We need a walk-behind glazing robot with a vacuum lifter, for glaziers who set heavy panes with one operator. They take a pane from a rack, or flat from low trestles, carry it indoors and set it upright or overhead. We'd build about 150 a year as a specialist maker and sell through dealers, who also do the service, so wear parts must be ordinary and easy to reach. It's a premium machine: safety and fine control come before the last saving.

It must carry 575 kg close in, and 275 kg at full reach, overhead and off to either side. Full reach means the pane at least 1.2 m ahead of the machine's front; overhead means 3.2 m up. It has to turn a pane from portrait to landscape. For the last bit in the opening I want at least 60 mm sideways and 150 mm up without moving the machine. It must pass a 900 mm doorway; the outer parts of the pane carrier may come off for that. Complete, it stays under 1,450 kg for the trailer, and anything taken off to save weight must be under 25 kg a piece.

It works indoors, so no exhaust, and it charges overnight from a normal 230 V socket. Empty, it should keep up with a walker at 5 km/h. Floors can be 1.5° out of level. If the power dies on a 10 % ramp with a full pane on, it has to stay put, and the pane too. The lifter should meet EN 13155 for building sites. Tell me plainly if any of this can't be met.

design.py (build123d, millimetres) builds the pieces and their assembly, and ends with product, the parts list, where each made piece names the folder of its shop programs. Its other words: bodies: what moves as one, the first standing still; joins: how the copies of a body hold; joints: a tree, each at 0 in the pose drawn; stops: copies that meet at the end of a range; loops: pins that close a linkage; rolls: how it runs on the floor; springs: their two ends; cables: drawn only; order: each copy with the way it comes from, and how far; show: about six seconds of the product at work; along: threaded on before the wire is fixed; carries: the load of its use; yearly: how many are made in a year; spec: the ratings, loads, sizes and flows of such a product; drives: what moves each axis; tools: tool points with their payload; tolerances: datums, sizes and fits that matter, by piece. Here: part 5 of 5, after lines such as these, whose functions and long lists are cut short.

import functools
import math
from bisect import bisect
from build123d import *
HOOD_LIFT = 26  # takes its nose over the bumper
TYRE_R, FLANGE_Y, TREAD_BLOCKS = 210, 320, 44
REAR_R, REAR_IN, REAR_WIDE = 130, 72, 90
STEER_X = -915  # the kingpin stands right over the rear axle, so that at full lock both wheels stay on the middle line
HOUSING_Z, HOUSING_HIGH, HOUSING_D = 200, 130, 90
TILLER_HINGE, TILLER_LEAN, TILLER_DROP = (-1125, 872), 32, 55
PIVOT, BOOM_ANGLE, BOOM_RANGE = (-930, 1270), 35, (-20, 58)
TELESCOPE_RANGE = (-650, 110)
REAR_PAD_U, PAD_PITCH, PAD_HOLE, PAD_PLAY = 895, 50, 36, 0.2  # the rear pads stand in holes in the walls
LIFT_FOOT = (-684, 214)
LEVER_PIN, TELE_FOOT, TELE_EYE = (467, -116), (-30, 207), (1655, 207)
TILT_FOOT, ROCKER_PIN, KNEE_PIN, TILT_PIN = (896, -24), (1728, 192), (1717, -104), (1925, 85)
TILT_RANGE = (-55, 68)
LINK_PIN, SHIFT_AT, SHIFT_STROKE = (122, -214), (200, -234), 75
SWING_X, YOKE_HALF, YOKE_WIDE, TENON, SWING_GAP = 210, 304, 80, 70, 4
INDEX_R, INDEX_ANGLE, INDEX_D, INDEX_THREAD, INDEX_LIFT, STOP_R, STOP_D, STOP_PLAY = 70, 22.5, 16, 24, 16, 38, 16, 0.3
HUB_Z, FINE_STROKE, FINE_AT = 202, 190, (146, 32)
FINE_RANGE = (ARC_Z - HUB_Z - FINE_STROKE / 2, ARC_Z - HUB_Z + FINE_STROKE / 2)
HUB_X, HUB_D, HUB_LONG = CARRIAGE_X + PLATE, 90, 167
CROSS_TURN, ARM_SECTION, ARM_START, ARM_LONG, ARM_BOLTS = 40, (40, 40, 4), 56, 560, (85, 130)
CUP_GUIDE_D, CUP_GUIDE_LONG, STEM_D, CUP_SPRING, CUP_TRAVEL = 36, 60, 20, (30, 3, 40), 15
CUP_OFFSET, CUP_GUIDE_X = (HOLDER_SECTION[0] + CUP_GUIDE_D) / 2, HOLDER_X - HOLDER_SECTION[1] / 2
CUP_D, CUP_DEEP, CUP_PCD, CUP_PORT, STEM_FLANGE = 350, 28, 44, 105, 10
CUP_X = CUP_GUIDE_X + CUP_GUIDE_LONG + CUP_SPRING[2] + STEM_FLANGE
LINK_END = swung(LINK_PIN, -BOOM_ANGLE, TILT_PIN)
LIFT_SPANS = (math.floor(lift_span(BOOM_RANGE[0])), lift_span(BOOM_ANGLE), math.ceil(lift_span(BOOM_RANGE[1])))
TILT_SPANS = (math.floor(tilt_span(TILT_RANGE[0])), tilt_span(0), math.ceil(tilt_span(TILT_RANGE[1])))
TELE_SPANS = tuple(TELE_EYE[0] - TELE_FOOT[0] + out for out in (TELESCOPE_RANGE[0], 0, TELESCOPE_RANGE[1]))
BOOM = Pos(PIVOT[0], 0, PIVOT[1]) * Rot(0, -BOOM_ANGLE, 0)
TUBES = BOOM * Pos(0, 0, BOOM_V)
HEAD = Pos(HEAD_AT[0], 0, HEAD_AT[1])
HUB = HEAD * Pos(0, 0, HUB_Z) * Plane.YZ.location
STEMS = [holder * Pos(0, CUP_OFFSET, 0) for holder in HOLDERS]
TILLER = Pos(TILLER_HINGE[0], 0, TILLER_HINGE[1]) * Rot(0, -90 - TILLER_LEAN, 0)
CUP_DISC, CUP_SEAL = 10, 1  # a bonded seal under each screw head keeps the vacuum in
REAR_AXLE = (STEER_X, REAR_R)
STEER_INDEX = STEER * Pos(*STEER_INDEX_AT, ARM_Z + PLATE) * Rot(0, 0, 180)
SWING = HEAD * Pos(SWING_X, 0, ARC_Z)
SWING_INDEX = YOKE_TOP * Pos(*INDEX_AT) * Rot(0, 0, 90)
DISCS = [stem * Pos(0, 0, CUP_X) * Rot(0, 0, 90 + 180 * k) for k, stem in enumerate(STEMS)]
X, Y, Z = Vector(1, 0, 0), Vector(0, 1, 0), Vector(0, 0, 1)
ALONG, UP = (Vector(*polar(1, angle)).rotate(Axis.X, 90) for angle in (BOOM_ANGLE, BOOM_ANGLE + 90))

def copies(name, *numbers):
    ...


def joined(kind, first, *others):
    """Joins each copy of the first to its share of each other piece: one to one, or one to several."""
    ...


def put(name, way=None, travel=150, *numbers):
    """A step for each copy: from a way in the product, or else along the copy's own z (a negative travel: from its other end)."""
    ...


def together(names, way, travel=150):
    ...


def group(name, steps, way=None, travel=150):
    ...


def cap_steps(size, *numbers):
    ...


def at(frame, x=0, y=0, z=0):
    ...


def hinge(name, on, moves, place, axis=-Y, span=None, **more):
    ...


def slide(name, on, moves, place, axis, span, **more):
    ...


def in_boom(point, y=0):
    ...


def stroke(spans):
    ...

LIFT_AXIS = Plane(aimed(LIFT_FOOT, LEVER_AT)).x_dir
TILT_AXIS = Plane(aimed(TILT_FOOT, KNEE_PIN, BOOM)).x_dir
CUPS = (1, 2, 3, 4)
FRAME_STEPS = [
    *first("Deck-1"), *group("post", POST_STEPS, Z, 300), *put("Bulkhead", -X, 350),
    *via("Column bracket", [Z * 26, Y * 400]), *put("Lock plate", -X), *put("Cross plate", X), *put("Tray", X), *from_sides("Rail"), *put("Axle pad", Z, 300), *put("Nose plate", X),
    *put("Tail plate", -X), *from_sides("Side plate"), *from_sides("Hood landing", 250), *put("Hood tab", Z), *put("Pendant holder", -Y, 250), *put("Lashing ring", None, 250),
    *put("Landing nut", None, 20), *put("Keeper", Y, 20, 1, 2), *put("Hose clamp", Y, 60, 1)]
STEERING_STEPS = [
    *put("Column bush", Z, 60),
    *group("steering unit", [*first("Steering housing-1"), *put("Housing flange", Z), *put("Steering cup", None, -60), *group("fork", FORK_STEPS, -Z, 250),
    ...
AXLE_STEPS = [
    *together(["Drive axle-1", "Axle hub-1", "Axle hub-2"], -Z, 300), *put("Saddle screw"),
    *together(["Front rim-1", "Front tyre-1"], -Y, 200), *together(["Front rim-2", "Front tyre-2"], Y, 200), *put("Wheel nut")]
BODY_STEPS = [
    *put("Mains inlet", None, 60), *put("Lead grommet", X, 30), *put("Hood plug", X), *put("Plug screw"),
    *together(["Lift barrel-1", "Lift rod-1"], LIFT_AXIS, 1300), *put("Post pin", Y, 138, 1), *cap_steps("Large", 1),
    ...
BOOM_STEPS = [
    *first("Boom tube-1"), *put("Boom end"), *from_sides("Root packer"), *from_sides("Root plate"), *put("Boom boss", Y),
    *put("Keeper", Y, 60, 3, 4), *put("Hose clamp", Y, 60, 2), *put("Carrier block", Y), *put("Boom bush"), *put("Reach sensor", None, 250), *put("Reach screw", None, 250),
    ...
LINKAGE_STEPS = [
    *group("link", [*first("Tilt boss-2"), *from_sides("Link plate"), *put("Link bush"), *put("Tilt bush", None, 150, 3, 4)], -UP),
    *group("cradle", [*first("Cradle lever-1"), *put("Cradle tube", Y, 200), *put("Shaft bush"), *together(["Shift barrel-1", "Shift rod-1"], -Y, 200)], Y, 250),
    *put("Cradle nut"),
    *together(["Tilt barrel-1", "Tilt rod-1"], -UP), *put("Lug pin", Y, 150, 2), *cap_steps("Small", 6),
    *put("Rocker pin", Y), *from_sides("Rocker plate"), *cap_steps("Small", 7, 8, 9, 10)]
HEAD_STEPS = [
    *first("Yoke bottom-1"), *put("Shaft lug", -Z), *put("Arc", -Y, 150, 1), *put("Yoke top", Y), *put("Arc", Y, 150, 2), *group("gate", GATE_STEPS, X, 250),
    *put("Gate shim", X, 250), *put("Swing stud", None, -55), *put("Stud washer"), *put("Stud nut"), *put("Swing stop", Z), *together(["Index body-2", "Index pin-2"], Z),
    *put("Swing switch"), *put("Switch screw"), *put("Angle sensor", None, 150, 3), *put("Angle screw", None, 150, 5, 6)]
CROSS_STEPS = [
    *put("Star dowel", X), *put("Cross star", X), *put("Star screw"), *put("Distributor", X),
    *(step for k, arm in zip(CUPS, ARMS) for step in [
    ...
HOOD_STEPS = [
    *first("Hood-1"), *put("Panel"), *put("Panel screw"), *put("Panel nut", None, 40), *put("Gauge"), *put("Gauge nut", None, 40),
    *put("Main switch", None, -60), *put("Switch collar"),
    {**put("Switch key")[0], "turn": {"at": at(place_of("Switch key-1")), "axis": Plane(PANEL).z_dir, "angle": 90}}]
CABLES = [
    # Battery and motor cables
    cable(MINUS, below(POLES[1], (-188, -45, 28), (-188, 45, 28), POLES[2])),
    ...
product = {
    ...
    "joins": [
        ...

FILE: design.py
        *joined("press", "Boom boss", "Boom bush"), *joined("press", "Rocker boss", "Rocker bush"), *joined("press", "Tilt boss", "Tilt bush"),
        *joined("press", "Link plate", "Link bush"), *joined("press", "Cradle tube", "Shaft bush"),
        *joined("press", ["Gate top-1", "Gate bottom-1"], "Gate bush"), *joined("press", "Runner", "Runner bush"), *joined("press", "Column", "Top grommet", "Outlet grommet"),
        *joined("press", "Hub", "Hub cup", "Hub seal"), *joined("press", "Spindle", "Key", "Star dowel"),
        *joined("press", "Post front", "Lead grommet"), *joined("press", "Cross star", "Distributor"), *joined("press", "Cross arm", "Arm plug"),
        *joined("press", "Boom tube", "Nose pad"), *joined("press", "Side pad", copies("Rear pad", 1, 2, 3, 4)), *joined("press", "Cup guide", "Guide bush"),
        ["Pendant-1", "Pendant holder-1", "magnet"],  # the pendant also sits on the holder's lip
    ],
    # Star and spindle are screwed together on the spigot and reamed for the dowels before the spindle goes into the hub; they stay a marked pair.
    "tolerances": {"together": [["Spindle", "Cross star"]]},
    "joints": [
        hinge("right wheel", "chassis", "right wheel", (0, -FLANGE_Y, TYRE_R), Y),
        hinge("left wheel", "chassis", "left wheel", (0, FLANGE_Y, TYRE_R), Y),
        hinge("steer", "chassis", "steering", (STEER_X, 0, HOUSING_Z + HOUSING_HIGH / 2), Z, [-90, 90], after={"steering index": INDEX_LIFT}, holds_by=["Index pin-1", "Lock plate-1"]),
        slide("steering index", "steering", "steering pin", at(STEER_INDEX), Z, [0, INDEX_LIFT], holds_by="hand"),
        hinge("right rear wheel", "steering", "right rear wheel", (REAR_AXLE[0], -REAR_IN - REAR_WIDE / 2, REAR_R), Y),
        hinge("left rear wheel", "steering", "left rear wheel", (REAR_AXLE[0], REAR_IN + REAR_WIDE / 2, REAR_R), Y),
        hinge("tiller", "steering", "tiller", at(TILLER), span=[0, TILLER_DROP], holds_by=["Friction washer-1", "Tiller boss-1"]),
        hinge("lift", "chassis", "boom", at(BOOM), span=[angle - BOOM_ANGLE for angle in BOOM_RANGE]),
        hinge("lift foot", "chassis", "lift barrel", (LIFT_FOOT[0], 0, LIFT_FOOT[1]), span=[-6, 6]),
        slide("lift stroke", "lift barrel", "lift rod", in_boom(LEVER_PIN), LIFT_AXIS, stroke(LIFT_SPANS)),
        slide("telescope", "boom", "sleeve", at(TUBES, REAR_PAD_U), ALONG, list(TELESCOPE_RANGE)),
        hinge("telescope foot", "boom", "telescope barrel", in_boom(TELE_FOOT), span=[-0.1, 0.1]),  # only the pads' play moves it
        slide("telescope stroke", "telescope barrel", "telescope rod", in_boom(TELE_EYE), ALONG, stroke(TELE_SPANS)),
        hinge("tilt", "sleeve", "cradle", at(HEAD), span=list(TILT_RANGE)),
        hinge("rocker", "sleeve", "rocker", in_boom(ROCKER_PIN), span=[-44, 54]),
        hinge("knee", "rocker", "link", in_boom(KNEE_PIN), span=[-60, 60]),
        hinge("tilt foot", "sleeve", "tilt barrel", in_boom(TILT_FOOT), span=[-1, 8]),
        slide("tilt stroke", "tilt barrel", "tilt rod", in_boom(KNEE_PIN), TILT_AXIS, stroke(TILT_SPANS)),
        slide("side shift", "cradle", "yoke", at(HEAD), Y, [-SHIFT_STROKE / 2, SHIFT_STROKE / 2]),
        slide("index", "yoke", "index pin", at(SWING_INDEX), Z, [0, INDEX_LIFT], holds_by="hand"),
        hinge("swing", "yoke", "gate", at(SWING), Z, [-90, 90], after={"index": INDEX_LIFT}, holds_by=["Index pin-2", "Gate top-1"]),
        slide("fine lift", "gate", "carriage", at(HEAD, SWING_X, 0, HUB_Z), Z, list(FINE_RANGE)),
        hinge("rotation", "carriage", "cross", at(HUB, z=HUB_X + HUB_LONG / 2), X, [45 - CROSS_TURN - 90, 45 - CROSS_TURN + 90]),
        *(slide(f"cup {k}", "cross", f"cup {k}", at(stem, z=CUP_GUIDE_X + CUP_GUIDE_LONG / 2), -X, [0, CUP_TRAVEL]) for k, stem in zip(CUPS, STEMS)),
    ],
    "loops": [
        {"between": ["lift rod", "boom"], "at": in_boom(LEVER_PIN), "axis": Y},
        {"between": ["telescope rod", "sleeve"], "at": in_boom(TELE_EYE), "axis": Y},
        {"between": ["link", "cradle"], "at": in_boom(LINK_END), "axis": Y},
        {"between": ["tilt rod", "rocker"], "at": in_boom(KNEE_PIN), "axis": Y},
    ],
    "stops": [
        *({"joint": "steer", "at": end, "between": ["Tiller arm-1", "Stop bar-1"]} for end in (-90, 90)),
        {"joint": "tiller", "at": 0, "between": ["Tiller foot-1", "Stop bar-2"]},
        {"joint": "tiller", "at": TILLER_DROP, "between": ["Tiller foot-1", "Stop bar-3"]},
        *({"joint": "swing", "at": end, "between": ["Gate top-1", "Swing stop-1"]} for end in (-90, 90)),
        *({"joint": f"cup {k}", "at": end, "between": [f"{name}-{k}", f"Guide bush-{2 * k - back}"]}
          for k in CUPS for end, name, back in ((0, "Stem washer", 1), (CUP_TRAVEL, "Cup stem", 0))),
    ],
    "springs": [{"copy": f"Cup spring-{k}", "from": ["cross", at(stem, z=CUP_GUIDE_X + CUP_GUIDE_LONG)], "to": [f"cup {k}", at(stem, z=CUP_X - STEM_FLANGE)]}
                for k, stem in zip(CUPS, STEMS)],
    "rolls": {"along": X, "wheels": [["right wheel", "Front tyre-1"], ["left wheel", "Front tyre-2"], ["right rear wheel", "Rear tyre-1"], ["left rear wheel", "Rear tyre-2"]]},
    # The wheels share 7.9 Nm x 32 at 90%. Hydraulic ratings are piston area x 190 bar (210 at the relief valve) x the lever, and speeds need under 5 l/min.
    # The telescope is rated pulling in; a relief holds its push to 21.6 kN, under a third of what buckles it.
    # The tilt is rated pushing, and gives that or more except in its last 5 degrees upwards, where it falls to 3.8 kNm
    # The lift has its lever as drawn: it gives 21.7 kNm level and 14.5 fully up
    "drives": [
        {"joint": "right wheel", "by": ["Drive axle-1", "Axle hub-1"], "rated": 114, "peak": 315, "speed": 450, "brake": True, "with": "left wheel"},
        {"joint": "left wheel", "by": ["Drive axle-1", "Axle hub-2"], "rated": 114, "peak": 315, "speed": 450, "brake": True, "with": "right wheel"},
        {"joint": "lift", "by": ["Lift barrel-1", "Lift rod-1"], "rated": 18500, "peak": 20400, "speed": 4, "brake": True},
        {"joint": "telescope", "by": ["Telescope barrel-1", "Telescope rod-1"], "rated": 19000, "peak": 21000, "speed": 40, "brake": True},
        {"joint": "tilt", "by": ["Tilt barrel-1", "Tilt rod-1"], "rated": 4400, "peak": 4850, "speed": 5, "brake": True},
        {"joint": "side shift", "by": ["Shift barrel-1", "Shift rod-1"], "rated": 9300, "peak": 10200, "speed": 15, "brake": True},
        {"joint": "fine lift", "by": ["Fine barrel-1", "Fine rod-1"], "rated": 15200, "peak": 16800, "speed": 15, "brake": True},
        {"joint": "rotation", "by": ["Rotary case-1", "Rotary pinion-1"], "rated": 640, "peak": 700, "speed": 5, "brake": True},
    ],
    # 575 kg is the load with the telescope in; the load monitor allows 275 kg at full reach and at the side
    "tools": [{"on": "Cross star-1", "at": at(HUB, z=CUP_X + CUP_DEEP), "payload_kg": 575}],
    # The pane keeps the cups from swivelling, so its weight hangs on their four stems.
    "carries": [{"on": copies("Cup stem"), "newtons": 5640}],
    "cables": CABLES,
    "order": [
        *FRAME_STEPS, *STEERING_STEPS, *AXLE_STEPS, *BODY_STEPS,
        *group("boom", BOOM_STEPS, UP, 300), *put("Post pin", Y, 150, 2), *cap_steps("Large", 2), *put("Lever pin", Y), *cap_steps("Small", 3), *LINKAGE_STEPS,
        *group("head", HEAD_STEPS, X, 400), *put("Tilt shaft", Y, 340), *put("Link shaft", Y, 330), *cap_steps("Large", 3, 4, 5, 6), *put("Shift shim", X, 200), *put("Shift screw"),
        *CROSS_STEPS, *put("Bumper", X), *put("Bumper cap"), *put("Bumper screw"),
        {"group": "hood", "steps": HOOD_STEPS}, {"put": ["@hood"], "path": [Z * HOOD_LIFT, X * 1300]}, *put("Hood washer"), *put("Hood screw"),
        *together(["Pendant-1", "Stop button-1"], -Y),
    ],
    "show": [
        {"move": {"lift": -35, "telescope": -600, "tilt": 35, "fine lift": -120}, "seconds": 1.5},
        {"move": {"roll": 500}, "seconds": 1},
        {"move": {"fine lift": 20, "side shift": 30, "rotation": 90}, "seconds": 1.2},
        {"move": {"index": INDEX_LIFT, "steering index": INDEX_LIFT, "tiller": 30}, "seconds": 0.3},
        {"move": {"swing": -90, "steer": 25}, "seconds": 0.8},
        {"move": {"swing": 0, "steer": 0}, "seconds": 0.8},
        {"move": {"index": 0, "steering index": 0, "tiller": 0}, "seconds": 0.3},
        {"move": {"lift": 22, "telescope": 100, "tilt": 66, "side shift": 0, "rotation": 10}, "seconds": 1.8},
    ],
    "spec": {
        "grams": 1300000,
        "volts": 24,
        "work": [{"drive": "lift stroke", "by": "fluid", "out": "lift", "travel": BOOM_RANGE[1] - BOOM_RANGE[0], "newtons": 8e6, "rated": 45100}],
        # 0.85 bar under the air's pressure. Only each cup's port is listed; the hoses are among the cables
        "flows": [{"of": "air", "bar": 0.85, "in": at(disc, CUP_PORT, 0, CUP_DISC), "out": at(disc, CUP_PORT, 0, -30), "bore": 6} for disc in DISCS],
    },
}
